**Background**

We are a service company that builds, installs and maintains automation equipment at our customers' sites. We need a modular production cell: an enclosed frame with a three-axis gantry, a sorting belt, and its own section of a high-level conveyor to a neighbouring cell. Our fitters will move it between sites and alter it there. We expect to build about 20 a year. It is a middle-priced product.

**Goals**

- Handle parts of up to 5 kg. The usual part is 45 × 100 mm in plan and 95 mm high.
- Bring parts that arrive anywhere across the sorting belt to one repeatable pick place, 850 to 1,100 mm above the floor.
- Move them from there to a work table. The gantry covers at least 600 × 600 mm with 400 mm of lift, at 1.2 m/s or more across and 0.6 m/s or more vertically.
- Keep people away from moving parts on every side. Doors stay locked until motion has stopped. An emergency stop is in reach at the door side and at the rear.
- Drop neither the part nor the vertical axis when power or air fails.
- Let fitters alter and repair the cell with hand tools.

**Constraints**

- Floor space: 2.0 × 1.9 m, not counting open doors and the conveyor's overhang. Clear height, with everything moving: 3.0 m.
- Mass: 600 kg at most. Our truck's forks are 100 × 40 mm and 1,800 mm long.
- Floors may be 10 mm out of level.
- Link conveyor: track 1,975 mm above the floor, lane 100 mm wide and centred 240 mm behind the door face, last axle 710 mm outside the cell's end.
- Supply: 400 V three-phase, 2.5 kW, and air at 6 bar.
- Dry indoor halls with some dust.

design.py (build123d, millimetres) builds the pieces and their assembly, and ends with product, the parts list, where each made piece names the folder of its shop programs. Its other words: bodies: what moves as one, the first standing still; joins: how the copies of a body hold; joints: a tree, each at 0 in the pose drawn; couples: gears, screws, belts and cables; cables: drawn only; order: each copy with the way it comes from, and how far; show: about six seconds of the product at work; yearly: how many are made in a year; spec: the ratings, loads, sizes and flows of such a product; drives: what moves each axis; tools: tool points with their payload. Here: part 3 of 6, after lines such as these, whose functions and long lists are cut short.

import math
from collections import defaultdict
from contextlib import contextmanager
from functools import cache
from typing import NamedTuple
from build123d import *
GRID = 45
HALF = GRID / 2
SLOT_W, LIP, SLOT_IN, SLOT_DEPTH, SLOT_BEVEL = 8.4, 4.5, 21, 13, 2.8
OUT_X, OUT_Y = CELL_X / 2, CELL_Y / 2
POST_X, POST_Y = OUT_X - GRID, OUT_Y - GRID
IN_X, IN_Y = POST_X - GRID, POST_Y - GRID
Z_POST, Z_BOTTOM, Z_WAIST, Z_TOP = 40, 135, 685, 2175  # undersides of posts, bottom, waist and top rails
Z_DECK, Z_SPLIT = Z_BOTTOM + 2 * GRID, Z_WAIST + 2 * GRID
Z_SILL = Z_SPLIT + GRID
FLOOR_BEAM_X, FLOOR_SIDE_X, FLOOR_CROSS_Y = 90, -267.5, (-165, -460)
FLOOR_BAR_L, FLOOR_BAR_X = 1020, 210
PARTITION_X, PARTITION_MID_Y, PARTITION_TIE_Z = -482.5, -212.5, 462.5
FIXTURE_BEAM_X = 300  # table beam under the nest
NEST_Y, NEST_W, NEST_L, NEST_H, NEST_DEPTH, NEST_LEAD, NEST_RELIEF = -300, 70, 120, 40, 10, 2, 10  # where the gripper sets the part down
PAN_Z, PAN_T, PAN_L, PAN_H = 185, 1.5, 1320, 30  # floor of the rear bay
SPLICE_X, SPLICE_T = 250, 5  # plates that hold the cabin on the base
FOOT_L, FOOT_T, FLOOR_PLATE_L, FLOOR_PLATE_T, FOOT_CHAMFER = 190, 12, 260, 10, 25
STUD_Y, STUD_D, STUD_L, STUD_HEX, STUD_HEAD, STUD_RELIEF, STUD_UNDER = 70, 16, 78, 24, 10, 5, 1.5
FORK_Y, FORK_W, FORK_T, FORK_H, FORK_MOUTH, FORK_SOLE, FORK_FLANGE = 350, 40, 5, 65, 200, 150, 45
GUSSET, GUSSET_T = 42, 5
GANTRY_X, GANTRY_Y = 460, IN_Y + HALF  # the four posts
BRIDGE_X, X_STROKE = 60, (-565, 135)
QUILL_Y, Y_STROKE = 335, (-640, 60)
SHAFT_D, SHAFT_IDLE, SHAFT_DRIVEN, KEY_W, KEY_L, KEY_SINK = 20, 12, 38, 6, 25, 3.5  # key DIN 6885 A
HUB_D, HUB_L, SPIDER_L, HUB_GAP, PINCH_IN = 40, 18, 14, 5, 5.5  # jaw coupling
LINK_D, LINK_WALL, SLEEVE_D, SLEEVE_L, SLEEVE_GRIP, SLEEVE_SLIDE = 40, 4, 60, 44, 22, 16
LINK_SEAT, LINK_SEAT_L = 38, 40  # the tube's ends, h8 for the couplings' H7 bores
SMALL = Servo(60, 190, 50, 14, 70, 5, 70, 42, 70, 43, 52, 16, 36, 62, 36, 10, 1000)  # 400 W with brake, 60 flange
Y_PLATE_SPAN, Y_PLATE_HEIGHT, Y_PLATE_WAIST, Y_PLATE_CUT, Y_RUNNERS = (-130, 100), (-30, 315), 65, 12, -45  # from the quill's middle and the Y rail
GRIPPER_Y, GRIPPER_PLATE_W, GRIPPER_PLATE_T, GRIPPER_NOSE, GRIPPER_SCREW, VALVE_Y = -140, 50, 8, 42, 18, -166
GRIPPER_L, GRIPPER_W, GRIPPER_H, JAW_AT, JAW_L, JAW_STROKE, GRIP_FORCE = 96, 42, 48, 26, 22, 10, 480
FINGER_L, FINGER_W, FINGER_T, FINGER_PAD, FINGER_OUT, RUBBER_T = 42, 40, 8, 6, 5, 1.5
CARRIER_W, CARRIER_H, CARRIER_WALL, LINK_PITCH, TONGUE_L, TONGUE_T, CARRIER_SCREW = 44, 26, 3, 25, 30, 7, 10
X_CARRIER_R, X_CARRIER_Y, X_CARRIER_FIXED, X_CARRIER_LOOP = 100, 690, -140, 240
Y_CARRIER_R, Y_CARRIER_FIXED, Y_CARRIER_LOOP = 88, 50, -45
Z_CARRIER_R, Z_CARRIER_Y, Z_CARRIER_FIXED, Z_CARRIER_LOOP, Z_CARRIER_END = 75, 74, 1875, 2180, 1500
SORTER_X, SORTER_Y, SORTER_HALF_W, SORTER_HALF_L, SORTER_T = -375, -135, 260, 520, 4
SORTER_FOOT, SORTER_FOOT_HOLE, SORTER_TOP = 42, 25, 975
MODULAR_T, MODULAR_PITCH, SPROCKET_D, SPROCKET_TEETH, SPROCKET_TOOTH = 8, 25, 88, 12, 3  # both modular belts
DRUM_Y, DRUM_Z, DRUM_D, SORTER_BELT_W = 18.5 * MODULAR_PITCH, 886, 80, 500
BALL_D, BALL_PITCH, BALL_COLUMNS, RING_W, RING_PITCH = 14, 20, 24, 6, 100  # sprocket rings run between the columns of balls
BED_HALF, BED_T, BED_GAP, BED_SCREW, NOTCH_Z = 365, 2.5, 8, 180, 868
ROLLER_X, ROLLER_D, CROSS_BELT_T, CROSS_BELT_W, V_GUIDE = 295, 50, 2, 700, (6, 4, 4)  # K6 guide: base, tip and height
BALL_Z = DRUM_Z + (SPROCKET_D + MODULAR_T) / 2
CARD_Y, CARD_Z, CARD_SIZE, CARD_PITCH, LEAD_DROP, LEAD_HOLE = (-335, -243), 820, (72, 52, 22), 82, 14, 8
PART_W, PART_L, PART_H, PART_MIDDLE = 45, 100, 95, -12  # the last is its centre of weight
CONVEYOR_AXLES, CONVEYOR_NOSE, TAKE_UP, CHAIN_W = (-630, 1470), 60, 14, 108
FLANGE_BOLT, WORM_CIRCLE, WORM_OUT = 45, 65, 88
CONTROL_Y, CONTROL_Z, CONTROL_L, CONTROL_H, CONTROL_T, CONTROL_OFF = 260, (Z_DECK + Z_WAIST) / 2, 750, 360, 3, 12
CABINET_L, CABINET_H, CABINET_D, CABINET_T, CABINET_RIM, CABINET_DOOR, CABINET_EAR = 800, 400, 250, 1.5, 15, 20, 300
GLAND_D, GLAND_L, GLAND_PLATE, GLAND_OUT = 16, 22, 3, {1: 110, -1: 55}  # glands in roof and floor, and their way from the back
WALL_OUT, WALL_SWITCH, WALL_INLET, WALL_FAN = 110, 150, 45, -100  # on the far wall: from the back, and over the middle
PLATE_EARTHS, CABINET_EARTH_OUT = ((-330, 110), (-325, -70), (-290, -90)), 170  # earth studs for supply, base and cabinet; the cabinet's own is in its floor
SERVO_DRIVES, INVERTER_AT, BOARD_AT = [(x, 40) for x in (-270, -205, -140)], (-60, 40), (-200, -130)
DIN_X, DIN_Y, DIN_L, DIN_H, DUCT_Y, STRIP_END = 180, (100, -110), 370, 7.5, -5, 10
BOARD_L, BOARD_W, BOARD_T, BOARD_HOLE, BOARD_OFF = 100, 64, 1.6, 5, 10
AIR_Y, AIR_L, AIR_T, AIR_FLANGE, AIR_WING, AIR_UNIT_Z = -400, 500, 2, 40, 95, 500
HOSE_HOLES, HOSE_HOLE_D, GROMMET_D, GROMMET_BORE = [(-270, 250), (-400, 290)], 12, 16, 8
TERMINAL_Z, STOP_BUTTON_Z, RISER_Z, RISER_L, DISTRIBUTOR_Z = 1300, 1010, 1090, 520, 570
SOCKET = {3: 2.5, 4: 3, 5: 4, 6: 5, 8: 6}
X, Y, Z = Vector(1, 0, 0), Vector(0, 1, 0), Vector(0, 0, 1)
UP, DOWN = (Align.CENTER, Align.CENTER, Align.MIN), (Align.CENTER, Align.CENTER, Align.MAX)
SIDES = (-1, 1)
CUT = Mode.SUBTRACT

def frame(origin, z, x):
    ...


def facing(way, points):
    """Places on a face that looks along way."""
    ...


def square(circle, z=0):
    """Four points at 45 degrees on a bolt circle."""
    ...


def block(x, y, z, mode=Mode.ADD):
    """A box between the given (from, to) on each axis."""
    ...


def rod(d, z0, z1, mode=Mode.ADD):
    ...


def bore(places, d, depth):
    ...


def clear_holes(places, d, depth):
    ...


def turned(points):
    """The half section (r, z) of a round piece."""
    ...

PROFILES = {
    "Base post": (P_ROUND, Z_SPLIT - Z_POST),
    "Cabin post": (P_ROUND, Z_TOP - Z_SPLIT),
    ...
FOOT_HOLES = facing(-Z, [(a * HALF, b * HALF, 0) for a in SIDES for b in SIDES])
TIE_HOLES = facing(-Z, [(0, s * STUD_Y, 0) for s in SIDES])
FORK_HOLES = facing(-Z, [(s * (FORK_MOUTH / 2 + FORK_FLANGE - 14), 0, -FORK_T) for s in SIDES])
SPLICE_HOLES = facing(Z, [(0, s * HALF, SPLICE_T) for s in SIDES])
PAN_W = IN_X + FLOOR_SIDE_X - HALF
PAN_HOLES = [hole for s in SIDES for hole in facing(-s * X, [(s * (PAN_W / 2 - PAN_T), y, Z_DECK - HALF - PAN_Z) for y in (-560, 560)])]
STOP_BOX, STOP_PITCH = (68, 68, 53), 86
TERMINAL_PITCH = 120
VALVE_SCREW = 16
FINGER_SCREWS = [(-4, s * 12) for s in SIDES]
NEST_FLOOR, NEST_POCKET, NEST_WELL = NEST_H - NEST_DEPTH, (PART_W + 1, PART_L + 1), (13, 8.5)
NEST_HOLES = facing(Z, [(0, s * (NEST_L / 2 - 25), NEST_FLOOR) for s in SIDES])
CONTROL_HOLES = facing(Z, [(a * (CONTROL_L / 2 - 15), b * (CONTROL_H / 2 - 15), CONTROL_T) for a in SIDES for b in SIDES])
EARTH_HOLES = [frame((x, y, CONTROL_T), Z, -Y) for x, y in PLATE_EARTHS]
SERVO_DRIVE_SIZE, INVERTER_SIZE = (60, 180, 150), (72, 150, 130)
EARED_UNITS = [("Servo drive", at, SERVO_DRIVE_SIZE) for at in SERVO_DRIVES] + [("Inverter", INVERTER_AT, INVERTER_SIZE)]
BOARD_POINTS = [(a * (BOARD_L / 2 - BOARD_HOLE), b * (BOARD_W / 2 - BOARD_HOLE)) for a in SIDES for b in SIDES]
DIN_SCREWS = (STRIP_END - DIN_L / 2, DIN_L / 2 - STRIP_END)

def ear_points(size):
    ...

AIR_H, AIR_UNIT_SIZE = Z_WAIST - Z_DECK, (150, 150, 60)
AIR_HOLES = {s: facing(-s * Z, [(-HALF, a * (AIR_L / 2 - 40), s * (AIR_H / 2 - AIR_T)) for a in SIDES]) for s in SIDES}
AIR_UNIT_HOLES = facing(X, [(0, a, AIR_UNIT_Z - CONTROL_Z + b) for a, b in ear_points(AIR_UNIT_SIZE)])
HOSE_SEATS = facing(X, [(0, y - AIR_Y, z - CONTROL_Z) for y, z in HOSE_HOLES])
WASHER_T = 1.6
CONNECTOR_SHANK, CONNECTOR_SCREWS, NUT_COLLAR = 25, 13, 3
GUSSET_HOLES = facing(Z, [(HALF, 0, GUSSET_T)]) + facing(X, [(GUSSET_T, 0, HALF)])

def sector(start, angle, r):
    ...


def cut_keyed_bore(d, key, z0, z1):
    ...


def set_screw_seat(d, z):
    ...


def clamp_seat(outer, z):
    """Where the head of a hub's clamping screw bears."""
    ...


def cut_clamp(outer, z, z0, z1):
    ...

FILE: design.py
def add_jaws(z):
    with BuildSketch(Plane.XY.offset(z)) as jaws:
        for angle in (10, 130, 250):
            add(sector(angle, 40, HUB_D / 2))
        Circle(12, mode=CUT)
    extrude(jaws.sketch, amount=SPIDER_L - 1, dir=Z)


def make_coupling_hub(d):
    with BuildPart() as hub:
        rod(HUB_D, 0, HUB_L)
        add_jaws(HUB_L)
        rod(d, 0, HUB_L, CUT)
        cut_clamp(HUB_D, HUB_L / 2, 0, HUB_L)
    return hub.part


def make_coupling_spider():
    with BuildPart() as spider:
        with BuildSketch():
            Circle(11.5)
            for angle in range(-10, 350, 60):
                add(sector(angle, 20, HUB_D / 2 - 0.5))
            Circle(6, mode=CUT)
        extrude(amount=SPIDER_L)
    return spider.part


def make_link_sleeve():
    """The coupling's half on the link shaft; slackened, it slides back out of the spider, and the shaft lifts out."""
    with BuildPart() as sleeve:
        rod(SLEEVE_D, 0, SLEEVE_L)
        add_jaws(SLEEVE_L)
        rod(LINK_SEAT, 0, SLEEVE_GRIP + SLEEVE_SLIDE, CUT)
        cut_clamp(SLEEVE_D, SLEEVE_GRIP / 2, 0, SLEEVE_GRIP + SLEEVE_SLIDE)
    return sleeve.part


def flange_outline(side, corner):
    with BuildSketch() as outline:
        Rectangle(side, side)
        chamfer(outline.vertices(), corner)
    return outline.sketch


def gear_threads(s):
    return facing(-Z, square(s.gear_circle))


def adapter_threads(s):
    return facing(Z, square(s.circle, s.gear_l + s.adapter_l))


def make_gear_housing(s):
    """Ring gear and output bearings; the mounting face is z = 0 and the motor lies toward z."""
    with BuildPart() as housing:
        rod(s.gear_d, 0, s.gear_l)
        rod(s.gear_pilot, -3, 0)
        rod(s.gear_shaft + 0.1, -3, 14, CUT)
        rod(s.gear_pilot + 0.2, 13.95, 30.05, CUT)
        rod(12.1, 30, s.gear_l, CUT)
        bore(gear_threads(s), s.screw, 12)
    return housing.part


def make_gear_output(s):
    with BuildPart() as output:
        rod(s.gear_shaft, -s.gear_shaft_l, 14)
        rod(s.gear_pilot, 14, 30)  # planet carrier
        rod(12.4, 18, 30, CUT)
        if s is SMALL:
            block((0, s.gear_shaft / 2 + 2), (-2.5, 2.5), (2 - s.gear_shaft_l, -9))  # its key
    return output.part


def input_screw_z(s):
    return s.gear_l + s.adapter_l - 16


def make_gear_input(s):
    top = s.gear_l + s.adapter_l - 6
    with BuildPart() as sun:
        rod(12, 18.3, s.gear_l + 1)
        rod(s.hub + 9, s.gear_l + 0.05, s.gear_l + 6)
        rod(s.hub, s.gear_l + 6, top)
        rod(s.shaft, top - 26, top, CUT)
        cut_clamp(s.hub, input_screw_z(s), top - 24, top)
    return sun.part


def make_gear_adapter(s):
    top = s.gear_l + s.adapter_l
    with BuildPart() as adapter:
        extrude(Pos(0, 0, s.gear_l) * flange_outline(s.adapter, s.adapter / 14), amount=s.adapter_l)
        rod(s.hub + 9.1, s.gear_l, s.gear_l + 6.05, CUT)
        rod(s.hub + 5, s.gear_l, top, CUT)
        rod(s.pilot, top - 3.5, top, CUT)
        bore(adapter_threads(s), s.screw, 14)
        bore([clamp_seat(s.hub, input_screw_z(s))[0] * Pos(0, 0, s.adapter)], 10, s.adapter)
    return adapter.part


MOTOR_FLANGE_T, MOTOR_COVER, PLUG_D, PLUG_L, PLUG_UP = 12, 45, 21, 52, 16


def motor_holes(s):
    return facing(Z, square(s.circle, MOTOR_FLANGE_T))


def plug_seat(s):
    return facing(-Z, [(s.flange / 2 + PLUG_UP, 0, s.length - 38)])


def make_motor_case(s):
    """Stator, bearings, encoder and, in the small one, brake; its flange is z = 0 and its socket lies toward x."""
    notch, body = s.flange / 2 - s.circle / math.sqrt(8) + s.screw + 0.5, s.length - MOTOR_COVER
    with BuildPart() as case:
        extrude(flange_outline(s.flange, s.flange / 20), amount=body)
        rod(s.pilot, -3, 0)
        with BuildSketch(Plane.XY.offset(body)):
            RectangleRounded(s.flange - 2, s.flange - 2, s.flange / 3)
        extrude(amount=MOTOR_COVER)
        chamfer(case.edges().group_by(Axis.Z)[-1], 4)
        with Locations(*[(a * s.flange / 2, b * s.flange / 2, MOTOR_FLANGE_T) for a in SIDES for b in SIDES]):
            Box(2 * notch, 2 * notch, s.length, align=UP, mode=CUT)
        block((0, s.flange / 2 + PLUG_UP + 13), (-13, 13), (s.length - 38, s.length - 10))
        bore(plug_seat(s), 16, 10)
        block((-s.flange / 6, s.flange / 6), (s.flange / 2, s.flange / 2 + 0.5), (body - 80, body - 20))  # rating plate
        heads = [place for a in SIDES for place in facing(a * Y, [(b * (s.flange / 2 - notch - 6), a * s.flange / 2, body - 9) for b in SIDES])]
        bore(heads, 9, 3)
        with Locations(*heads):
            Cylinder(3.5, 3, align=DOWN)  # the screws that hold the rear bearing's shield
        bore(heads, SOCKET[4], 2)
        clear_holes(motor_holes(s), s.screw, MOTOR_FLANGE_T)
        rod(s.shaft + 0.1, -3, body, CUT)
        rod(0.55 * s.flange + 0.6, 19.95, body - 19.95, CUT)
    return case.part


def make_motor_rotor(s):
    body = s.length - MOTOR_COVER
    with BuildPart() as rotor:
        rod(s.shaft, -30, body - 1)
        rod(0.55 * s.flange, 20, body - 20)
    return rotor.part


def make_motor_plug():
    with BuildPart() as plug:
        revolve(turned([(0, -9), (8, -9), (8, 0), (PLUG_D / 2 + 1, 0), (PLUG_D / 2 + 1, 20), (PLUG_D / 2 - 1, 22), (PLUG_D / 2 - 1, PLUG_L - 8), (7, PLUG_L), (0, PLUG_L)]))
    return plug.part


GRIPPER_THREADS = facing(Z, [(s * GRIPPER_SCREW, 0, 0) for s in SIDES])
AIR_PORTS = facing(Y, [(s * 12, GRIPPER_W / 2, -14) for s in SIDES])
JAW_DROP = 6


def make_gripper_body():
    """Hangs from z = 0; the piston turns a pinion between the racks of both jaws."""
    end, low = JAW_AT + JAW_L / 2, -GRIPPER_H
    with BuildPart() as body:
        Box(GRIPPER_L, GRIPPER_W, GRIPPER_H, align=DOWN)
        for s in SIDES:
            span = s * (JAW_AT - JAW_STROKE - JAW_L / 2), s * end
            block(span, (-6.05, 6.05), (low, low + 4), CUT)
            block(span, (-10.05, 10.05), (low + 3.95, low + 12), CUT)
        block((-end, end), (-6.05, 6.05), (low + 11, low + 16.05), CUT)
        bore(GRIPPER_THREADS, 5, 10)
        bore(AIR_PORTS, 5, 5)
    return body.part


JAW_THREADS = facing(-Z, [(x, y, -JAW_DROP) for x, y in FINGER_SCREWS])


def make_gripper_jaw():
    span = -JAW_L / 2, JAW_L / 2
    with BuildPart() as jaw:
        block(span, (-FINGER_W / 2, FINGER_W / 2), (-JAW_DROP, -0.05))
        block(span, (-6, 6), (-1, 4))
        block(span, (-10, 10), (4, 11.95))
        block(span, (0.15, 6), (11, 13))
        block((-JAW_AT - 8, JAW_L / 2), (0.15, 6), (12.1, 16))  # rack
        bore(JAW_THREADS, 4, JAW_DROP - 0.5)
    return jaw.part


def make_grip_pad():
    with BuildPart() as pad:
        block((FINGER_OUT - RUBBER_T, FINGER_OUT), (-FINGER_W / 2, FINGER_W / 2), (3 - FINGER_L, -2 * FINGER_PAD))
    return pad.part


def make_air_elbow():
    with BuildPart() as elbow:
        rod(5, -4, 0)
        rod(11, 0, 18)
        with Locations(frame((0, 0, 12), Y, X)):
            Cylinder(5.4, 18, align=UP)
    return elbow.part


def lugged_box(size, pitch, d, lug):
    """A small unit with a screw lug at each side."""
    with BuildPart() as unit:
        Box(*size, align=UP)
        chamfer(unit.edges().group_by(Axis.Z)[-1], 2)
        Box(pitch + 2.2 * d, 2.6 * d, lug, align=UP)
        clear_holes(lug_holes(pitch, lug), d, lug)
    return unit.part


def lug_holes(pitch, lug):
    return facing(Z, [(s * pitch / 2, 0, lug) for s in SIDES])


def make_gripper_valve():
    return lugged_box((22, 26, 24), 2 * VALVE_SCREW, 4, 4)


def carrier(r, fixed, moving, tongue_inside=False):
    """A chain of links with open cross bars. Its loop, r outside, turns about the origin toward x; the fixed run lies at -y."""
    def band(inset):
        with BuildSketch() as shape:
            with Locations((-600, 0)):
                SlotCenterToCenter(1200, 2 * (r - inset))
                SlotCenterToCenter(1200, 2 * (r - CARRIER_H + inset), mode=CUT)
            Polygon((-fixed, -r - 1), (r + 1, -r - 1), (r + 1, r + 1), (-moving, r + 1), (-moving, 0), (-fixed, 0), align=None, mode=Mode.INTERSECT)
        return shape.sketch

    mid, bends = r - CARRIER_H / 2, round(math.pi * r / LINK_PITCH / 1.2)
    links = [Location((-LINK_PITCH * (k + 0.5), s * mid), 90 * s) for s, run in ((-1, fixed), (1, moving)) for k in range(int(run // LINK_PITCH))]
    links += [Rot(0, 0, 180 * (k + 0.5) / bends - 90) * Pos(mid, 0) for k in range(bends)]
    seat, way = (CARRIER_H - r, Y) if tongue_inside else (-r, -Y)
    with BuildPart() as chain:
        extrude(band(0), amount=CARRIER_W / 2, both=True)
        extrude(band(CARRIER_WALL), amount=CARRIER_W / 2 - CARRIER_WALL, both=True, mode=CUT)
        with Locations(*links):
            Box(CARRIER_H + 4, 0.5 * LINK_PITCH, CARRIER_W - 2 * CARRIER_WALL, mode=CUT)
        with Locations(*[link * Pos(-CARRIER_H / 2, 0) for link in links]):
            Box(CARRIER_H, 3, CARRIER_W + 2, mode=CUT)  # the gap that lets each link bend
        block((-fixed - TONGUE_L, -fixed), (seat, seat - way.Y * TONGUE_T), (-CARRIER_W / 2, CARRIER_W / 2))
        bore(carrier_threads(r, fixed, tongue_inside), 5, TONGUE_T)
    return chain.part


def carrier_threads(r, fixed, tongue_inside=False):
    seat, way = (CARRIER_H - r, Y) if tongue_inside else (-r, -Y)
    return facing(way, [(-fixed - TONGUE_L / 2, seat, s * CARRIER_SCREW) for s in SIDES])


END_HALF = 15
X_CARRIER = X_CARRIER_R, X_CARRIER_LOOP - X_CARRIER_FIXED, X_CARRIER_LOOP - BRIDGE_X + END_HALF
Y_CARRIER = Y_CARRIER_R, Y_CARRIER_FIXED - Y_CARRIER_LOOP, QUILL_Y + Y_RUNNERS - Y_CARRIER_LOOP + END_HALF
Z_CARRIER = Z_CARRIER_R, Z_CARRIER_LOOP - Z_CARRIER_FIXED, Z_CARRIER_LOOP - Z_CARRIER_END + END_HALF, True


def make_x_carrier():
    return carrier(*X_CARRIER)


def make_y_carrier():
    return carrier(*Y_CARRIER)


def make_z_carrier():
    return carrier(*Z_CARRIER)


END_THREADS = facing(Z, [(0, s * CARRIER_SCREW, TONGUE_T) for s in SIDES])


def make_carrier_end():
    """The moving end bracket, astride the last link."""
    with BuildPart() as end:
        block((-END_HALF, END_HALF), (-CARRIER_W / 2 - 3, CARRIER_W / 2 + 3), (-20, TONGUE_T))
        block((-END_HALF, END_HALF), (-CARRIER_W / 2, CARRIER_W / 2), (-20, 0), CUT)
        bore(END_THREADS, 5, TONGUE_T)
    return end.part


# ======================================================================== Bought: sorter and conveyor


def axle_threads(half):
    return [seat for s in SIDES for seat in facing(s * Z, [(0, 0, s * half)])]


def make_roller_axle(d, half, core):
    """With the stator of a motor roller, or the inner rings of an idler."""
    with BuildPart() as axle:
        rod(18, -half, half)
        rod(d - 12, half - 30 - core, half - 30)
        rod(d - 12, 30 - half, 44 - half)
        for s in SIDES:
            rod(d - 12, s * (half - 4), s * half)  # end shields; a motor's lead leaves through one
        bore(axle_threads(half), 8, 20)
    return axle.part


CROSS_HALF = BED_HALF - BED_T


def shell(d, half):
    with BuildPart() as tube_and_hubs:
        rod(d, 5 - half, half - 5)
        rod(19, -half, half, CUT)
        rod(d - 11.9, 29.95 - half, half - 29.95, CUT)
    return tube_and_hubs.part

def make_roller_shell():
    """Has a groove for the cross belt's guide."""
    (base, tip, high), r = V_GUIDE, ROLLER_D / 2
    with BuildPart() as roller:
        add(shell(ROLLER_D, CROSS_HALF))
        revolve(turned([(r - high - 0.5, -tip / 2 - 0.3), (r, -base / 2 - 0.5), (r, base / 2 + 0.5), (r - high - 0.5, tip / 2 + 0.3)]), mode=CUT)
    return roller.part


def sprocket_outline():
    """One tooth for each hinge of a modular belt."""
    with BuildSketch() as outline:
        Circle(SPROCKET_D / 2)
        with PolarLocations(SPROCKET_D / 2, SPROCKET_TEETH):
            Polygon((-1, -2.4), (SPROCKET_TOOTH, -1.4), (SPROCKET_TOOTH, 1.4), (-1, 2.4), align=None)
    return outline.sketch


def make_drum_shell():
    """Its sprocket rings drive the ball belt, and guide it by the balls."""
    with BuildPart() as drum:
        for k in range(-2, 3):
            extrude(Pos(0, 0, k * RING_PITCH) * sprocket_outline(), amount=RING_W / 2, both=True)
        rod(DRUM_D - 1, -SORTER_HALF_W, SORTER_HALF_W, CUT)
        add(shell(DRUM_D, SORTER_HALF_W))
    return drum.part


def modular_belt(span, width, holes):
    """Round two sprockets on the x axis, with its hinge lines, the grooves that the teeth enter, and the openings that show where it turns."""
    inner, outer, wrapped = SPROCKET_D / 2, SPROCKET_D / 2 + MODULAR_T, SPROCKET_TEETH // 2
    bends = round(math.pi * outer / 15)
    straight = [Location((k * MODULAR_PITCH - span / 2, 0), 90 * s) for s in SIDES for k in range(round(span / MODULAR_PITCH) + 1)]
    curved = [Location((s * span / 2, 0), 180 * k / wrapped - 90 * s) for s in SIDES for k in range(1, wrapped)]
    with BuildPart() as belt:
        with BuildSketch():
            SlotCenterToCenter(span, 2 * outer)
            SlotCenterToCenter(span, 2 * inner, mode=CUT)
            with Locations(*[link * Pos(outer, 0) for link in straight]):
                Rectangle(3, 2.5, mode=CUT)
            with Locations(*[link * Pos(inner, 0) for link in straight + curved]):
                Rectangle(2 * SPROCKET_TOOTH + 0.4, 5, mode=CUT)
        extrude(amount=width / 2, both=True)
        step = width / (holes + 0.5)
        with Locations(*[Pos(-span / 2, 0) * Rot(0, 0, 90 + 180 * (k + 0.5) / bends) * Pos(outer, 0, step * (j + 0.5 + k % 2 / 2) - width / 2) for k in range(bends) for j in range(holes)]):
            Box(7, 9, 0.45 * step, mode=CUT)
    return belt.part


def make_ball_belt():
    """Its balls stand out of both faces: they ride on the cross belt, and the part rides on them."""
    rows = round(2 * DRUM_Y / MODULAR_PITCH)
    balls = [((k + 0.5) * MODULAR_PITCH - DRUM_Y, BALL_Z - DRUM_Z, (j - (BALL_COLUMNS - 1) / 2) * BALL_PITCH) for k in range(rows) for j in range(k % 2, BALL_COLUMNS, 2)]
    with BuildPart() as belt:
        add(modular_belt(2 * DRUM_Y, SORTER_BELT_W, 20))
        with Locations(*balls):
            Sphere(BALL_D / 2)
    return belt.part


def make_cross_belt():
    _, tip, high = V_GUIDE
    with BuildPart() as belt:
        with BuildSketch():
            SlotCenterToCenter(2 * ROLLER_X, ROLLER_D + 2 * CROSS_BELT_T)
            SlotCenterToCenter(2 * ROLLER_X, ROLLER_D, mode=CUT)
        extrude(amount=CROSS_BELT_W / 2, both=True)
        with BuildSketch():
            SlotCenterToCenter(2 * ROLLER_X, ROLLER_D)
            SlotCenterToCenter(2 * ROLLER_X, ROLLER_D - 2 * high, mode=CUT)
        extrude(amount=tip / 2, both=True)
    return belt.part


def make_roller_card():
    """A shallow groove frames the panel in its lid."""
    length, width, height = CARD_SIZE
    with BuildPart() as card:
        add(lugged_box(CARD_SIZE, CARD_PITCH, 4, 4))
        with BuildSketch(Plane.XY.offset(height)) as panel:
            RectangleRounded(length - 12, width - 12, 6)
            RectangleRounded(length - 26, width - 26, 3, mode=CUT)
        extrude(panel.sketch, amount=-2, mode=CUT)
    return card.part


BARRIER_HOLE = facing(Z, [(0, 0, 2)])


def make_light_barrier():
    with BuildPart() as sensor:
        block((-20, 20), (-14, 30), (0, 2))
        block((-18, 18), (20, 34), (-22, 0))
        clear_holes(BARRIER_HOLE, 6, 2)
    return sensor.part


def make_work_piece():
    wall, half = 5, PART_L / 2
    with BuildPart() as part:
        with BuildSketch(Plane.YZ):
            Polygon((-half, 0), (half, 0), (half, 2 * wall), (half - 15, 2 * wall), (half - 15, 40), (-10, PART_H), (-half, PART_H), align=None)
        extrude(amount=PART_W / 2, both=True)
        block((wall - PART_W / 2, PART_W / 2 - wall), (2 * wall - half, half), (2 * wall, PART_H), CUT)
        bore(facing(Z, [(0, 10, 2 * wall)]), 16, 2 * wall)
    return part.part


def make_conveyor_chain():
    return modular_belt(CONVEYOR_AXLES[1] - CONVEYOR_AXLES[0], CHAIN_W, 7)


SPROCKET_W, SPROCKET_SCREW_Z = 70, 41


def make_sprocket():
    with BuildPart() as sprocket:
        extrude(sprocket_outline(), amount=SPROCKET_W / 2, both=True)
        rod(SHAFT_D + 13, 0, SPROCKET_SCREW_Z + 6)
        cut_keyed_bore(SHAFT_D, KEY_W, -SPROCKET_W, SPROCKET_W)
        bore([seat * Pos(0, 0, 1) for seat in set_screw_seat(SHAFT_D, SPROCKET_SCREW_Z)], 4, 8)
    return sprocket.part


FLANGE_T, FLANGE_SCREW_Z = 12, 29.5
FLANGE_HOLES = facing(Z, [(s * FLANGE_BOLT, 0, FLANGE_T) for s in SIDES])


def make_flange_housing():
    with BuildPart() as housing:
        with BuildSketch():
            with BuildLine():
                for x, r in ((-FLANGE_BOLT, 11.5), (0, 30), (FLANGE_BOLT, 11.5)):
                    CenterArc((x, 0), r, 0, 360)
            make_hull()
        extrude(amount=FLANGE_T)
        rod(58, 0, 25.5)
        rod(33.1, 0, 26, CUT)
        rod(40.1, 7.95, 22.05, CUT)
        bore(FLANGE_HOLES, 12, FLANGE_T)
    return housing.part


def make_flange_insert():
    with BuildPart() as ring:
        rod(33, 2.3, 33.3)
        rod(40, 8, 22)
        rod(SHAFT_D, 0, 34, CUT)
        bore([seat * Pos(0, 0, 1) for seat in set_screw_seat(SHAFT_D, FLANGE_SCREW_Z)], 4, 8)
    return ring.part


WORM_THREADS = facing(-Z, square(WORM_CIRCLE))
WORM_FLANGE, WORM_DROP = 25, 30


def make_worm_motor():
    """Its flange is z = 0; the motor lies along -x, under the hollow shaft."""
    middle = (WORM_FLANGE + WORM_OUT) / 2
    with BuildPart() as unit:
        rod(80, 0, WORM_FLANGE)
        block((-42, 42), (-56, 42), (WORM_FLANGE, WORM_OUT))
        chamfer(unit.edges().filter_by(Axis.Z).group_by(SortBy.LENGTH)[-1], 10)
        with Locations(frame((-40, -WORM_DROP, middle), -X, Y)):
            Cylinder(36, 30, align=UP)
        with BuildSketch(frame((-62, -WORM_DROP, middle), -X, Y)):
            Circle(46)
            with PolarLocations(48, 24):
                Rectangle(10, 2.5)  # cooling fins
        extrude(amount=120)
        with Locations(frame((-182, -WORM_DROP, middle), -X, Y)):
            Cylinder(53, 40, align=UP)
        block((-155, -85), (10, 42), (middle - 28, middle + 28))  # terminal box
        rod(30.1, 0, WORM_OUT, CUT)
        rod(50.2, middle - 10.05, middle + 10.05, CUT)
        bore(WORM_THREADS, 6, 12)
    return unit.part


def make_worm_wheel():
    middle = (WORM_FLANGE + WORM_OUT) / 2
    with BuildPart() as wheel:
        rod(30, 1, WORM_OUT)
        rod(50, middle - 10, middle + 10)
        cut_keyed_bore(SHAFT_D, KEY_W, 0, WORM_OUT)
    return wheel.part


KNOB_STUD = 25


def make_star_knob():
    with BuildPart() as knob:
        rod(8, -KNOB_STUD, 0)
        rod(18, 0, 18)
        with BuildSketch(Plane.XY.offset(14)):
            Circle(20)
            with PolarLocations(23, 7):
                Circle(7, mode=CUT)
        extrude(amount=11)
    return knob.part


# ======================================================================== Bought: controls and air

EAR_T = 3


def ear_holes(size):
    return facing(Z, [(x, y, EAR_T) for x, y in ear_points(size)])


def eared_unit(size, slots):
    """A case with an ear above and below, and vents or terminal rows in its front."""
    width, height, depth = size
    with BuildPart() as unit:
        Box(*size, align=UP)
        Box(0.6 * width, height + 32, EAR_T, align=UP)
        with Locations((0, 0, depth)):
            with GridLocations(1, height / (slots + 1), 1, slots):
                Box(0.7 * width, 0.4 * height / slots, 6, align=DOWN, mode=CUT)
        clear_holes(ear_holes(size), 4, EAR_T)
    return unit.part


def make_servo_drive():
    return eared_unit(SERVO_DRIVE_SIZE, 5)


def make_inverter():
    return eared_unit(INVERTER_SIZE, 3)


CABINET_BODY = CABINET_D - CABINET_DOOR
CABINET_HOLES = facing(Z, [(a * CABINET_EAR, b * (CONTROL_Z - Z_DECK - HALF), EAR_T) for a in SIDES for b in SIDES])
CABINET_STUDS = [Pos(0, 0, CONTROL_OFF - CONTROL_T) * hole for hole in CONTROL_HOLES]
CABINET_EARTH = [frame((PLATE_EARTHS[-1][0], CABINET_T - CABINET_H / 2, CABINET_EARTH_OUT), Y, -Z)]
ROOF_GLANDS = {"module": -305, "x": SERVO_DRIVES[0][0], "bus": -238, "y": SERVO_DRIVES[1][0], "valve": -172, "z": SERVO_DRIVES[2][0], "conveyor": INVERTER_AT[0], "locks": 240, "doors": 270, "rear": 300}
FLOOR_GLANDS = {"earth": -325, "air": 200, **{k: 250 + 24 * k for k in range(5)}}
GLANDS = {name: frame((x, s * (CABINET_H / 2 + GLAND_PLATE), GLAND_OUT[s]), s * Y, X) for s, row in ((1, ROOF_GLANDS), (-1, FLOOR_GLANDS)) for name, x in row.items()}
SWITCH_WALL, INLET_WALL, FAN_WALL = (frame((-CABINET_L / 2, y, WALL_OUT), -X, Y) for y in (WALL_SWITCH, WALL_INLET, WALL_FAN))
SWITCH_PITCH, INLET_PITCH, FAN_PITCH, FAN_BODY, WALL_FLANGE = 48, 60, 128, (116, 116, 40), 6


def corner_holes(pitch, z):
    return facing(Z, [(a * pitch / 2, b * pitch / 2, z) for a in SIDES for b in SIDES])


def make_cabinet():
    """Its back is z = 0. It comes with its cut-outs, and with tapped gland plates in roof and floor."""
    with BuildPart() as cabinet:
        Box(CABINET_L, CABINET_H, CABINET_BODY, align=UP)
        with Locations((0, 0, CABINET_T)):
            Box(CABINET_L - 2 * CABINET_T, CABINET_H - 2 * CABINET_T, CABINET_BODY - 2 * CABINET_T, align=UP, mode=CUT)
            Box(CABINET_L - 2 * CABINET_RIM, CABINET_H - 2 * CABINET_RIM, CABINET_BODY, align=UP, mode=CUT)
        for s in SIDES:
            block((30 - CABINET_L / 2, CABINET_L / 2 - 30), (s * CABINET_H / 2, s * (CABINET_H / 2 + GLAND_PLATE)), (GLAND_OUT[s] - 20, GLAND_OUT[s] + 20))
            for x in (-CABINET_EAR, CABINET_EAR):
                block((x - 15, x + 15), (s * CABINET_H / 2, s * (CABINET_H / 2 + CABINET_RIM)), (0, EAR_T))
        with Locations(*CABINET_STUDS):
            Cylinder(6, CONTROL_OFF - CABINET_T, align=DOWN)
        bore(CABINET_STUDS, 6, CONTROL_OFF - CABINET_T)
        clear_holes(CABINET_HOLES, 6, EAR_T)
        clear_holes(CABINET_EARTH, 6, CABINET_T)
        bore(GLANDS.values(), GLAND_D, GLAND_PLATE + CABINET_T)
        for wall, pitch in ((SWITCH_WALL, SWITCH_PITCH), (INLET_WALL, INLET_PITCH), (FAN_WALL, FAN_PITCH)):
            clear_holes([wall * hole for hole in corner_holes(pitch, 0)], 4, CABINET_T)
        bore([SWITCH_WALL], 12, CABINET_T)
        bore([INLET_WALL], 50, CABINET_T)
        with Locations(FAN_WALL):
            Box(FAN_BODY[0] + 2, FAN_BODY[1] + 2, CABINET_T, align=DOWN, mode=CUT)
    return cabinet.part


def cut_louvres(x, y, z):
    with Locations((x, y, z)):
        with GridLocations(14, 1, 7, 1):
            Box(8, 104, 4, align=DOWN, mode=CUT)


def make_cabinet_door():
    """Lies on the cabinet's rim with z = 0; it has two hinges, a key lock and the outlet filter."""
    width, height = CABINET_L - 4, CABINET_H - 4
    with BuildPart() as door:
        Box(width, height, CABINET_DOOR, align=UP)
        fillet(door.edges().group_by(Axis.Z)[-1], 3)
        Box(width - 2 * CABINET_T, height - 2 * CABINET_T, CABINET_DOOR - CABINET_T, align=UP, mode=CUT)
        with Locations(*[frame((width / 2, s * height / 3, 6), Y, X) for s in SIDES]):
            Cylinder(5, 50)
        with Locations((45 - width / 2, 0, CABINET_DOOR)):
            Cylinder(14, 5, align=UP)
            Box(3, 12, 5, align=UP, mode=CUT)
        with Locations((width / 3, height / 4, CABINET_DOOR)):
            Box(140, 140, WALL_FLANGE, align=UP)
        cut_louvres(width / 3, height / 4, CABINET_DOOR + WALL_FLANGE)
    return door.part


def make_cable_gland():
    with BuildPart() as gland:
        with BuildSketch():
            RegularPolygon(10, 6, major_radius=False)
        extrude(amount=5)
        revolve(turned([(0, -8), (GLAND_D / 2, -8), (GLAND_D / 2, 8), (9.5, 8), (9.5, GLAND_L - 4), (7, GLAND_L), (0, GLAND_L)]))
        rod(10.4, -8, GLAND_L, CUT)  # its seal closes on the cable
    return gland.part


MAIN_SWITCH_L = 50


def make_main_switch():
    """Lies behind a wall whose outside is z = 0."""
    with BuildPart() as switch:
        block((-29, 29), (-29, 29), (-CABINET_T - MAIN_SWITCH_L, -CABINET_T))
        bore(corner_holes(SWITCH_PITCH, -CABINET_T), 4, 12)
        rod(8, -CABINET_T - 10, 0, CUT)
    return switch.part


def make_switch_handle():
    with BuildPart() as handle:
        with BuildSketch():
            RectangleRounded(64, 64, 3)
        extrude(amount=WALL_FLANGE)
        rod(46, WALL_FLANGE, WALL_FLANGE + 8)
        block((-6, 6), (-22, 22), (WALL_FLANGE, WALL_FLANGE + 26))
        rod(7.9, -CABINET_T - 9, 0)
        bore(facing(X, [(6, 14, WALL_FLANGE + 16)]), 7, 12)  # for a padlock
        clear_holes(corner_holes(SWITCH_PITCH, WALL_FLANGE), 4, WALL_FLANGE)
    return handle.part


INLET_IN = 25


def make_supply_socket():
    """Appliance inlet to IEC 60309."""
    with BuildPart() as inlet:
        with BuildSketch():
            RectangleRounded(75, 75, 5)
        extrude(amount=WALL_FLANGE)
        rod(46, -INLET_IN, 0)
        rod(60, 0, 48)
        rod(55, 12, 48, CUT)
        with Locations((0, 0, 12)):
            with PolarLocations(13.25, 5):
                Cylinder(2.5, 34, align=UP)
        clear_holes(corner_holes(INLET_PITCH, WALL_FLANGE), 4, WALL_FLANGE)
    return inlet.part


def make_filter_fan():
    with BuildPart() as fan:
        Box(140, 140, WALL_FLANGE, align=UP)
        Box(*FAN_BODY, align=DOWN)
        cut_louvres(0, 0, WALL_FLANGE)
        rod(FAN_BODY[0] - 6, -FAN_BODY[2], 0, CUT)
        clear_holes(corner_holes(FAN_PITCH, WALL_FLANGE), 4, WALL_FLANGE)
    return fan.part


DISTRIBUTOR_BOX, DISTRIBUTOR_PITCH = (80, 36, 24), 96


def make_distributor():
    with BuildPart() as box:
        add(lugged_box(DISTRIBUTOR_BOX, DISTRIBUTOR_PITCH, 6, 4))
        with Locations((0, 0, DISTRIBUTOR_BOX[2])):
            with GridLocations(24, 1, 3, 1):
                Cylinder(7, 10, align=UP)  # M12 sockets
    return box.part


def make_air_unit():
    width, height, depth = AIR_UNIT_SIZE
    with BuildPart() as unit:
        block((-width / 2, width / 2), (0, 45), (0, depth))
        Box(40, height + 32, EAR_T, align=UP)
        for x, d, reach in ((-45, 40, -75), (-45, 34, 80), (45, 30, 75)):  # filter bowl, regulator knob, coil of the dump valve
            with Locations(frame((x, 20, depth / 2), Y * math.copysign(1, reach), X)):
                Cylinder(d / 2, abs(reach - 20), align=UP)
        clear_holes(ear_holes(AIR_UNIT_SIZE), 4, EAR_T)
    return unit.part


def make_grommet():
    with BuildPart() as grommet:
        with Locations((0, 0, 1), (0, 0, -AIR_T - 1)):
            Cylinder(GROMMET_D / 2, 2)
        fillet(grommet.edges(), 0.8)
        rod(HOSE_HOLE_D, -AIR_T, 0)
        rod(GROMMET_BORE, -AIR_T - 2, 2, CUT)
    return grommet.part


def strip_holes(length, t):
    return facing(Z, [(s * (length / 2 - STRIP_END), 0, t) for s in SIDES])


def make_din_rail():
    """Top hat 35 x 7.5 to EN 60715."""
    half = [(13.5, 0), (13.5, DIN_H - 1), (17.5, DIN_H - 1), (17.5, DIN_H), (12.5, DIN_H), (12.5, 1)]
    with BuildPart() as rail:
        with BuildSketch(Plane.YZ):
            Polygon(*half, *[(-y, z) for y, z in half[::-1]], align=None)
        extrude(amount=DIN_L / 2, both=True)
        clear_holes(strip_holes(DIN_L, 1), 4, 1)
    return rail.part


def make_wiring_duct(length, d):
    with BuildPart() as duct:
        Box(length, 40, 60, align=UP)
        block((-length / 2, length / 2), (-18, 18), (2, 60), CUT)
        with Locations((0, 0, 15)):
            with GridLocations(25, 1, length // 25, 1):
                Box(12, 42, 50, align=UP, mode=CUT)
        clear_holes(strip_holes(length, 2), d, 2)
    return duct.part


CLIP_T, CLIP_R = 1.5, 15
CLIP_HOLE = facing(Z, [(0, 0, CLIP_T)])


def make_cable_clip():
    """Its loop lies along x, beside the slot that it is screwed to."""
    with BuildPart() as clip:
        block((-7, 7), (-8, HALF), (0, CLIP_T))
        with Locations(frame((0, HALF, CLIP_R + CLIP_T + 0.2), X, Y)):
            Cylinder(CLIP_R + CLIP_T, 14)
            Cylinder(CLIP_R, 14, mode=CUT)
        clear_holes(CLIP_HOLE, 6, CLIP_T)
    return clip.part


# Units for the mounting rail: width, height, depth
RAIL_UNITS = {"Breaker": (54, 84, 70), "Power supply": (60, 124, 120), "Circuit protector": (41, 130, 121), "Contactor": (45, 70, 85),
              "Safety relay": (45, 100, 115), "PLC": (150, 100, 75), "Valve coupler": (50, 100, 75), "Terminal block": (120, 60, 48)}


def make_rail_unit(piece):
    """Lies on the rail's lips with z = 0, and hooks behind them."""
    width, height, depth = RAIL_UNITS[piece]
    with BuildPart() as unit:
        Box(width, height, 0.7 * depth, align=UP)
        Box(width, 0.55 * height, depth, align=UP)
        for s in SIDES:
            block((-width / 2, width / 2), (s * 17.5, s * 19), (-5, 0))
            block((-width / 2, width / 2), (s * 17, s * 19), (-2, -1))
    return unit.part


LUG_T, LUG_L, LUG_BARREL = 2, 22, 5


def make_earth_lug():
    """A ring terminal on a toothed washer, which bites through the anodised skin or the paint."""
    with BuildPart() as lug:
        rod(14, 0, LUG_T)
        block((0, LUG_L), (-LUG_BARREL / 2, LUG_BARREL / 2), (0, LUG_T))
        with Locations(frame((LUG_L, 0, LUG_BARREL / 2 + 0.5), X, Y)):
            Cylinder(LUG_BARREL / 2, LUG_L / 2, align=DOWN)
        clear_holes(facing(Z, [(0, 0, LUG_T)]), 6, LUG_T)
    return lug.part


def make_standoff():
    with BuildPart() as post:
        with BuildSketch():
            RegularPolygon(2.75, 6, major_radius=False)
        extrude(amount=BOARD_OFF)
        rod(3, -6, 0)
        rod(3, BOARD_OFF - 6, BOARD_OFF, CUT)
    return post.part


SOCKET_PITCH = 28
TERMINAL_THREADS = facing(-Z, [(s * TERMINAL_PITCH / 2, 0, 0) for s in SIDES])


def make_field_module():
    with BuildPart() as module:
        Box(150, 56, 30, align=UP)
        with Locations((0, 0, 30)):
            with GridLocations(SOCKET_PITCH, SOCKET_PITCH, 5, 2):
                Cylinder(7, 10, align=UP)  # M12 sockets
        bore(TERMINAL_THREADS, 5, 10)
    return module.part


def make_stop_box():
    with BuildPart() as box:
        add(lugged_box(STOP_BOX, STOP_PITCH, 6, 4))
        rod(22, 30, STOP_BOX[2], CUT)
    return box.part


def make_stop_button():
    with BuildPart() as button:
        revolve(turned([(0, 30), (11, 30), (11, 53), (14, 53), (14, 70), (20, 72), (20, 82), (14, 87), (0, 87)]))
    return button.part


def make_reset_button():
    with BuildPart() as button:
        revolve(turned([(0, 30), (11, 30), (11, 53), (15, 53), (15, 64), (11.5, 64), (11.5, 62), (0, 62)]))
    return button.part


# ======================================================================== Putting it together

PLACES, BODIES = defaultdict(list), defaultdict(list, frame=[])
ORDER, JOINS, JOINTS, COUPLES, DRIVES = [], [], [], [], []
OPEN_STEPS, OPEN_BODY = [ORDER], ["frame"]
LENGTHS = 10, 12, 16, 20, 25, 30, 35, 40, 45
# Every screw on the axes, sorter and conveyor that has no locking nut is set with medium thread locker


def xyz(vector):
    return [round(c, 4) + 0 for c in vector]


def way_of(place, local=Z):
    return (place * Pos(local)).position - place.position


@contextmanager
def body(name):
    OPEN_BODY.append(name)
    yield
    OPEN_BODY.pop()


@contextmanager
def group(name, way=Z, travel=60, **how):
    """What is built aside, and then brought in from way."""
    OPEN_STEPS.append([])
    yield
    name = f"{name} {sum('group' in step for step in ORDER) + 1}"
    ORDER.append({"group": name, "steps": OPEN_STEPS.pop()})
    put([f"@{name}"], way, travel, **how)


def copy(piece, place, on=None):
    PLACES[piece].append(place)
    name = f"{piece}-{len(PLACES[piece])}"
    BODIES[on or OPEN_BODY[-1]].append(name)
    return name


@contextmanager
def reached_from(*detour):
    """What is fitted in a nook comes to it along the moves of detour first."""
    start = len(OPEN_STEPS[-1])
    yield
    for step in (step for step in OPEN_STEPS[-1][start:] if "put" in step):
        step["path"] = [xyz(Vector(step.pop("from")) * step.pop("travel")), *map(xyz, detour)]


def put(copies, way=Z, travel=40, **how):
    straight = {} if {"path", "in_place"} & set(how) else {"from": xyz(way), "travel": travel}
    OPEN_STEPS[-1].append({"put": copies, **straight, **how})


def fit(piece, place, way=None, travel=40, **how):
    """One copy, which comes in along its own z unless way is given."""
    name = copy(piece, place)
    put([name], way or way_of(place), travel, **how)
    return name


def fit_all(piece, places, travel):
    """Like copies, each along its own z."""
    steps = defaultdict(list)
    for place in places:
        steps[tuple(xyz(way_of(place)))].append(copy(piece, place))
    for way, names in steps.items():
        put(names, way, travel)


def join(a, b, how):
    JOINS.append([a, b, how])


def seats(place, holes, sunk=0):
    return [place * hole * Pos(0, 0, -sunk) for hole in holes]


def screws(places, d, length, kind="Cap"):
    fit_all(f"{kind} screw M{d}x{length}", places, length + (12 if kind == "Cap" else 2))


def hammer_nuts(places, grip, slot):
    """Each drops into a slot that runs along slot, grip under its screw's head, and turns a quarter."""
    for place, along in zip(places, slot if isinstance(slot, list) else [slot] * len(places)):
        nut = frame(place.position - way_of(place) * (grip + LIP), way_of(place), along)
        fit("Hammer nut", nut, travel=14, turn={"at": xyz(nut.position), "axis": xyz(way_of(nut)), "angle": 90})


def slot_screws(places, grip, kind="Cap"):
    screws(places, 6, next(length for length in LENGTHS if length >= grip + LIP + 3), kind)


@contextmanager
def on_slot(places, grip, slot, kind="Cap"):
    """The nuts, then what they hold, then its screws."""
    hammer_nuts(places, grip, slot)
    yield
    slot_screws(places, grip, kind)


def hinge(name, on, place, **more):
    JOINTS.append({"name": name, "type": "hinge", "on": on, "moves": name, "at": xyz(place.position), "axis": xyz(way_of(place)), **more})


def slide(name, on, moves, at, axis, span):
    JOINTS.append({"name": name, "type": "slide", "on": on, "moves": moves, "at": xyz(at), "axis": xyz(axis), "range": list(span)})


def belt_couple(follows, drive, wheels, belt, **more):
    COUPLES.append({"follows": follows, "drive": drive, "between": wheels, "belt": belt, **more})


class Member:
    """A length of profile: along is its z, across the x of its section."""

    def __init__(self, piece, centre, along, across, way=Z, travel=40):
        self.section, self.length = PROFILES[piece]
        self.place, self.along = frame(centre, along, across), along
        self.name = fit(piece, self.place, way, travel)

    def end(self, way, core=(0, 0)):
        return (self.place * Pos(*core)).position + way * self.length / 2

    def lock(self, slot, *ends):
        """Connectors in the cores of these ends, or of both, for a slot that runs along slot."""
        fit_all("Connector", [frame(self.end(way, core), way, slot) for way in ends or (self.along, -self.along) for core in self.section.locked], CONNECTOR_SHANK + 2)

    def cap(self, piece, *ends):
        for way in ends or (self.along, -self.along):
            join(fit(piece, frame(self.end(way), way, way_of(self.place, X)), travel=15), self.name, "press")


def slide_in(piece, centre, along, across, way, travel):
    """A member with connectors at both ends, which enters its neighbours' slots from way."""
    with group(piece.lower(), way, travel):
        Member(piece, centre, along, across).lock(way)


def gusset(corner, foot, leg, along=None, piece="Gusset"):
    place = frame(corner, leg, foot)
    with on_slot(seats(place, GUSSET_HOLES), GUSSET_T, along or [foot, leg]):
        fit(piece, place, (foot + leg).normalized(), 20)


def cable_clips(places):
    for place in places:
        with on_slot(seats(place, CLIP_HOLE), CLIP_T, way_of(place, X), "Button"):
            fit("Cable clip", place)


def earth_lug(place):
    with on_slot([place * Pos(0, 0, LUG_T)], LUG_T, X, "Button"):
        fit("Earth lug", place)


def earth_studs(places, t):
    """Each is a screw from behind a sheet of thickness t, with one lug under its nut."""
    screws([place * Pos(0, 0, -t) * Rot(180, 0, 0) for place in places], 6, 16, "Button")
    with reached_from(-CABINET_D * X):
        fit_all("Earth lug", places, 20)
        fit_all("Locking nut M6", [place * Pos(0, 0, LUG_T) for place in places], 20)


CORNERS = [(a, b) for a in SIDES for b in SIDES]


def corner_frame(a, b, x, y, z):
    """Its x and y point out of the cell."""
    return frame((a * x, b * y, z), Z, a * X if a == b else b * Y)


# ---- Base

Z_LOW, Z_HIGH = Z_BOTTOM + GRID, Z_WAIST + GRID
EARTH_LUGS = [frame((x, IN_Y, z + HALF), -Y, X) for x, z in ((-GANTRY_X - 150, Z_LOW), (0, Z_HIGH), (0, Z_SPLIT))]
SORTER_BEAMS = [SORTER_X + s * (SORTER_HALF_W + SORTER_FOOT_HOLE) for s in SIDES]


def build_floor():
    beams = [Member("Floor beam", (FLOOR_BEAM_X, 0, Z_LOW), Y, X)]
    for y in FLOOR_CROSS_Y:
        slide_in("Floor cross", ((IN_X + FLOOR_BEAM_X + GRID) / 2, y, Z_LOW), X, Y, -Y, OUT_Y + y)
    slide_in("Floor link", ((FLOOR_BEAM_X + FLOOR_SIDE_X - HALF) / 2, FLOOR_CROSS_Y[0], Z_LOW), X, Z, -Y, 600)
    beams.append(Member("Cross beam", (FLOOR_SIDE_X, 0, Z_LOW), Y, Z, Y, 600))
    for beam in beams:
        beam.lock(X)


def build_floor_bar():
    with group("floor bar", -Y, OUT_Y):
        Member("Floor bar", (FLOOR_BAR_X, FLOOR_CROSS_Y[0] + HALF, Z_DECK + HALF), X, Y).cap("End cap 45")
    for x in (FLOOR_SIDE_X, FLOOR_BEAM_X - HALF):
        gusset((x, FLOOR_CROSS_Y[0] + GRID, Z_DECK), Y, Z, [Y, X])


def build_partition():
    with group("partition", -X, 300):
        middle = Member("Partition upright", (PARTITION_X, PARTITION_MID_Y, CONTROL_Z), Z, X)
        slide_in("Partition tie", (PARTITION_X, (IN_Y + PARTITION_MID_Y + HALF) / 2, PARTITION_TIE_Z), Y, X, Z, 240)
        slide_in("Cable rail", (PARTITION_X, (PARTITION_MID_Y - HALF - IN_Y) / 2, PARTITION_TIE_Z), Y, X, Z, 240)
        middle.lock(Y)
        for z in (Z_DECK + HALF, Z_WAIST - HALF):
            Member("Partition rail", (PARTITION_X, 0, z), Y, X, Y, 500).lock(Z)
        for s in SIDES:
            Member("Upright", (PARTITION_X, s * GANTRY_Y, CONTROL_Z), Z, X, Z, 480).lock(X)


def build_foot(x, y):
    plate, floor = Pos(x, y, Z_POST - FOOT_T), Pos(x, y, 0)
    studs = [Pos(x, y + s * STUD_Y, FLOOR_PLATE_T) for s in SIDES]
    with group("foot", -Z):
        fit("Foot plate", plate)
        for stud in studs:
            with group("stud"):
                fit("Levelling stud", stud)
                fit("Lock nut M16", stud * Pos(0, 0, Z_POST - FLOOR_PLATE_T), -Z)
    screws([seat for seat in seats(plate, FOOT_HOLES) if abs(seat.position.X) < POST_X or abs(seat.position.Y) < POST_Y], 8, 35, "Core")
    fit("Floor plate", floor, -Z)
    screws(seats(floor, TIE_HOLES), 8, 100, "Countersunk")
    fit_all("Locking nut M8", [stud * Pos(0, 0, STUD_L) for stud in studs], 15)


def build_base():
    build_floor()
    rails = [Member("Base rail long", (0, s * POST_Y, Z_LOW), X, s * Y, X, 900) for s in SIDES]
    rails.append(Member("Base rail short", (POST_X, 0, Z_LOW), Y, X, Y, 600))
    build_partition()
    for z, leg in ((Z_DECK + GRID, Z), (PARTITION_TIE_Z - HALF, -Z), (PARTITION_TIE_Z + HALF, Z)):
        with reached_from(20 * (leg - Y), -350 * X):
            gusset((PARTITION_X, PARTITION_MID_Y - HALF, z), -Y, leg)
    rails += [Member("Base rail long", (0, s * POST_Y, Z_HIGH), X, s * Y, X, 300) for s in SIDES]
    for x, way in zip((*SORTER_BEAMS, FIXTURE_BEAM_X), (-X, X, X)):
        slide_in("Cross beam", (x, 0, Z_HIGH), Y, Z, way, OUT_X - x * way.X)
    slide_in("Upright", (IN_X + HALF, 0, CONTROL_Z), Z, X, -Y, OUT_Y)
    rails.append(Member("Base rail short", (POST_X, 0, Z_HIGH), Y, X, Y, OUT_Y))
    for s, z, leg in ((-1, Z_DECK, Z), (-1, Z_WAIST, -Z), (1, Z_WAIST, -Z)):
        gusset((IN_X + HALF, s * HALF, z), s * Y, leg)
    build_floor_bar()
    for rail in rails:
        rail.lock(Z)
    for a, b in CORNERS:
        fit("Base post", corner_frame(a, b, POST_X, POST_Y, (Z_POST + Z_SPLIT) / 2), travel=Z_SPLIT)
    for z in (Z_LOW, Z_HIGH):
        slide_in("Base rail short", (-POST_X, 0, z), Y, -X, Z, Z_SILL + GRID - z)
    for a, b in CORNERS:
        build_foot(a * POST_X, b * POST_Y)
        loop = frame((a * (OUT_X - HALF), b * FORK_Y, Z_BOTTOM), Z, Y)
        with on_slot(seats(loop, FORK_HOLES), FORK_T, Y):
            fit("Fork loop", loop, -Z)
    with reached_from(200 * Z):
        earth_lug(EARTH_LUGS[0])
    pan = Pos(PAN_W / 2 - IN_X, 0, PAN_Z)
    with on_slot(seats(pan, PAN_HOLES), PAN_T, Y, "Button"):
        fit("Floor pan", pan, -Z, 60)
    build_cabinet()
    build_air_panel()
    with on_slot(seats(DISTRIBUTOR, lug_holes(DISTRIBUTOR_PITCH, 4)), 4, Z):
        fit("Distributor", DISTRIBUTOR)
    nest = Pos(FIXTURE_BEAM_X, NEST_Y, Z_SPLIT)
    with on_slot(seats(nest, NEST_HOLES, NEST_WELL[1] - WASHER_T), NEST_FLOOR - NEST_WELL[1] + WASHER_T, Y):
        fit("Nest", nest)
        fit_all("Washer", seats(nest, NEST_HOLES, NEST_WELL[1]), NEST_H)
    cable_clips(frame((PARTITION_X + HALF, y, z), X, -Z) for y, z in ((PARTITION_MID_Y, 310), (PARTITION_MID_Y, 400), (-GANTRY_Y, 560)))
    cable_clips(frame((PARTITION_X + HALF, y, PARTITION_TIE_Z), X, Y) for y in (-320, -440, -560))


def build_sills():
    """The long sills, on which the cabin is built."""
    sills = [Member("Sill long", (0, s * POST_Y, Z_SPLIT + HALF), X, s * Y) for s in SIDES]
    for a, b in CORNERS:
        splice = frame((a * SPLICE_X, b * IN_Y, Z_SPLIT), -b * Y, b * X)
        with on_slot(seats(splice, SPLICE_HOLES), SPLICE_T, X, "Button"):
            fit("Splice plate", splice)
    for lug in EARTH_LUGS[1:]:
        earth_lug(lug)
    return sills


# ---- Controls and air

CABINET = frame((PARTITION_X - HALF, CONTROL_Y, CONTROL_Z), -X, -Y)
CONTROL = CABINET * Pos(0, 0, CONTROL_OFF)
ON_CONTROL = CONTROL * Pos(0, 0, CONTROL_T)
RAIL_ROWS = ("Breaker", "Power supply", "Contactor", "Contactor", "Safety relay", "Circuit protector"), ("PLC", "Valve coupler", "Terminal block")
AIR_PANEL = Pos(-IN_X, AIR_Y, CONTROL_Z)
AIR_UNIT = frame((-IN_X - AIR_T, AIR_Y, AIR_UNIT_Z), -X, -Y)
DISTRIBUTOR = frame((PARTITION_X + HALF, PARTITION_MID_Y, DISTRIBUTOR_Z), X, Z)


def build_controls():
    fit("Control plate", CONTROL)
    earth_studs(seats(CONTROL, EARTH_HOLES), CONTROL_T)
    for piece, at, size in EARED_UNITS:
        fit(piece, ON_CONTROL * Pos(*at))
        screws(seats(ON_CONTROL * Pos(*at), ear_holes(size)), 4, 8, "Button")
    for piece, y, t in (("Cable duct", DUCT_Y, 2), *(("Mounting rail", y, 1) for y in DIN_Y)):
        strip = fit(piece, ON_CONTROL * Pos(DIN_X, y))
        screws(seats(ON_CONTROL * Pos(DIN_X, y), strip_holes(DIN_L, t)), 4, 6, "Button")
        x = DIN_X + DIN_SCREWS[0] + 15
        for unit in RAIL_ROWS[DIN_Y.index(y)] if y in DIN_Y else ():
            join(fit(unit, ON_CONTROL * Pos(x + RAIL_UNITS[unit][0] / 2, y, DIN_H)), strip, "snap")
            x += RAIL_UNITS[unit][0] + 6
    posts = [ON_CONTROL * Pos(*BOARD_AT) * Pos(*point) for point in BOARD_POINTS]
    fit_all("Standoff", posts, 10)
    fit("Sensor board", ON_CONTROL * Pos(*BOARD_AT, BOARD_OFF))
    screws([post * Pos(0, 0, BOARD_OFF + BOARD_T) for post in posts], 3, 6, "Button")


def build_cabinet():
    """Wired on the bench; it goes in between the rear rails, with the main switch toward the far wall."""
    with on_slot(seats(CABINET, CABINET_HOLES), EAR_T, Y, "Button"), group("cabinet", path=[[-20, 0, 0], [0, -50, 0], [-280, 0, 0]]):
        fit("Cabinet", CABINET)
        earth_studs(seats(CABINET, CABINET_EARTH), CABINET_T)
        with group("control plate", -X, CABINET_D):
            build_controls()
        screws(seats(CONTROL, CONTROL_HOLES), 6, 12, "Button")
        switch = CABINET * SWITCH_WALL
        fit("Main switch", switch, path=[[0, -2 * CABINET_RIM, 0], [-CABINET_D, 0, 0]])
        fit("Switch handle", switch)
        screws(seats(switch, corner_holes(SWITCH_PITCH, WALL_FLANGE)), 4, 16, "Button")
        for piece, wall, pitch in (("Supply socket", INLET_WALL, INLET_PITCH), ("Filter fan", FAN_WALL, FAN_PITCH)):
            fit(piece, CABINET * wall, travel=50)
            screws(seats(CABINET * wall, corner_holes(pitch, WALL_FLANGE)), 4, 16, "Button")
            with reached_from(-CABINET_D * X):
                fit_all("Locking nut M4", [seat * Rot(180, 0, 0) for seat in seats(CABINET * wall, corner_holes(pitch, -CABINET_T))], 20)
        fit_all("Cable gland", seats(CABINET, GLANDS.values()), 12)
        fit("Cabinet door", CABINET * Pos(0, 0, CABINET_BODY))

def build_air_panel():
    with on_slot(seats(AIR_PANEL, AIR_HOLES[-1] + AIR_HOLES[1]), AIR_T, Y, "Button"), group("air panel", -X, 220):
        fit("Air panel", AIR_PANEL)
        fit("Air unit", AIR_UNIT)
        screws(seats(AIR_UNIT, ear_holes(AIR_UNIT_SIZE)), 4, 12, "Button")
        fit_all("Locking nut M4", seats(AIR_PANEL, AIR_UNIT_HOLES), 12)
        fit_all("Grommet", seats(AIR_PANEL, HOSE_SEATS), 10)


# ---- Sorter


def roller(kind, name, place, way):
    """A motor roller or an idler on a hinge of its own; gives its axle and its shell."""
    parts = [copy(f"{kind} axle", place), copy(f"{kind} shell", place, name)]
    put(parts, way, 120)
    hinge(name, "frame", place)
    return parts
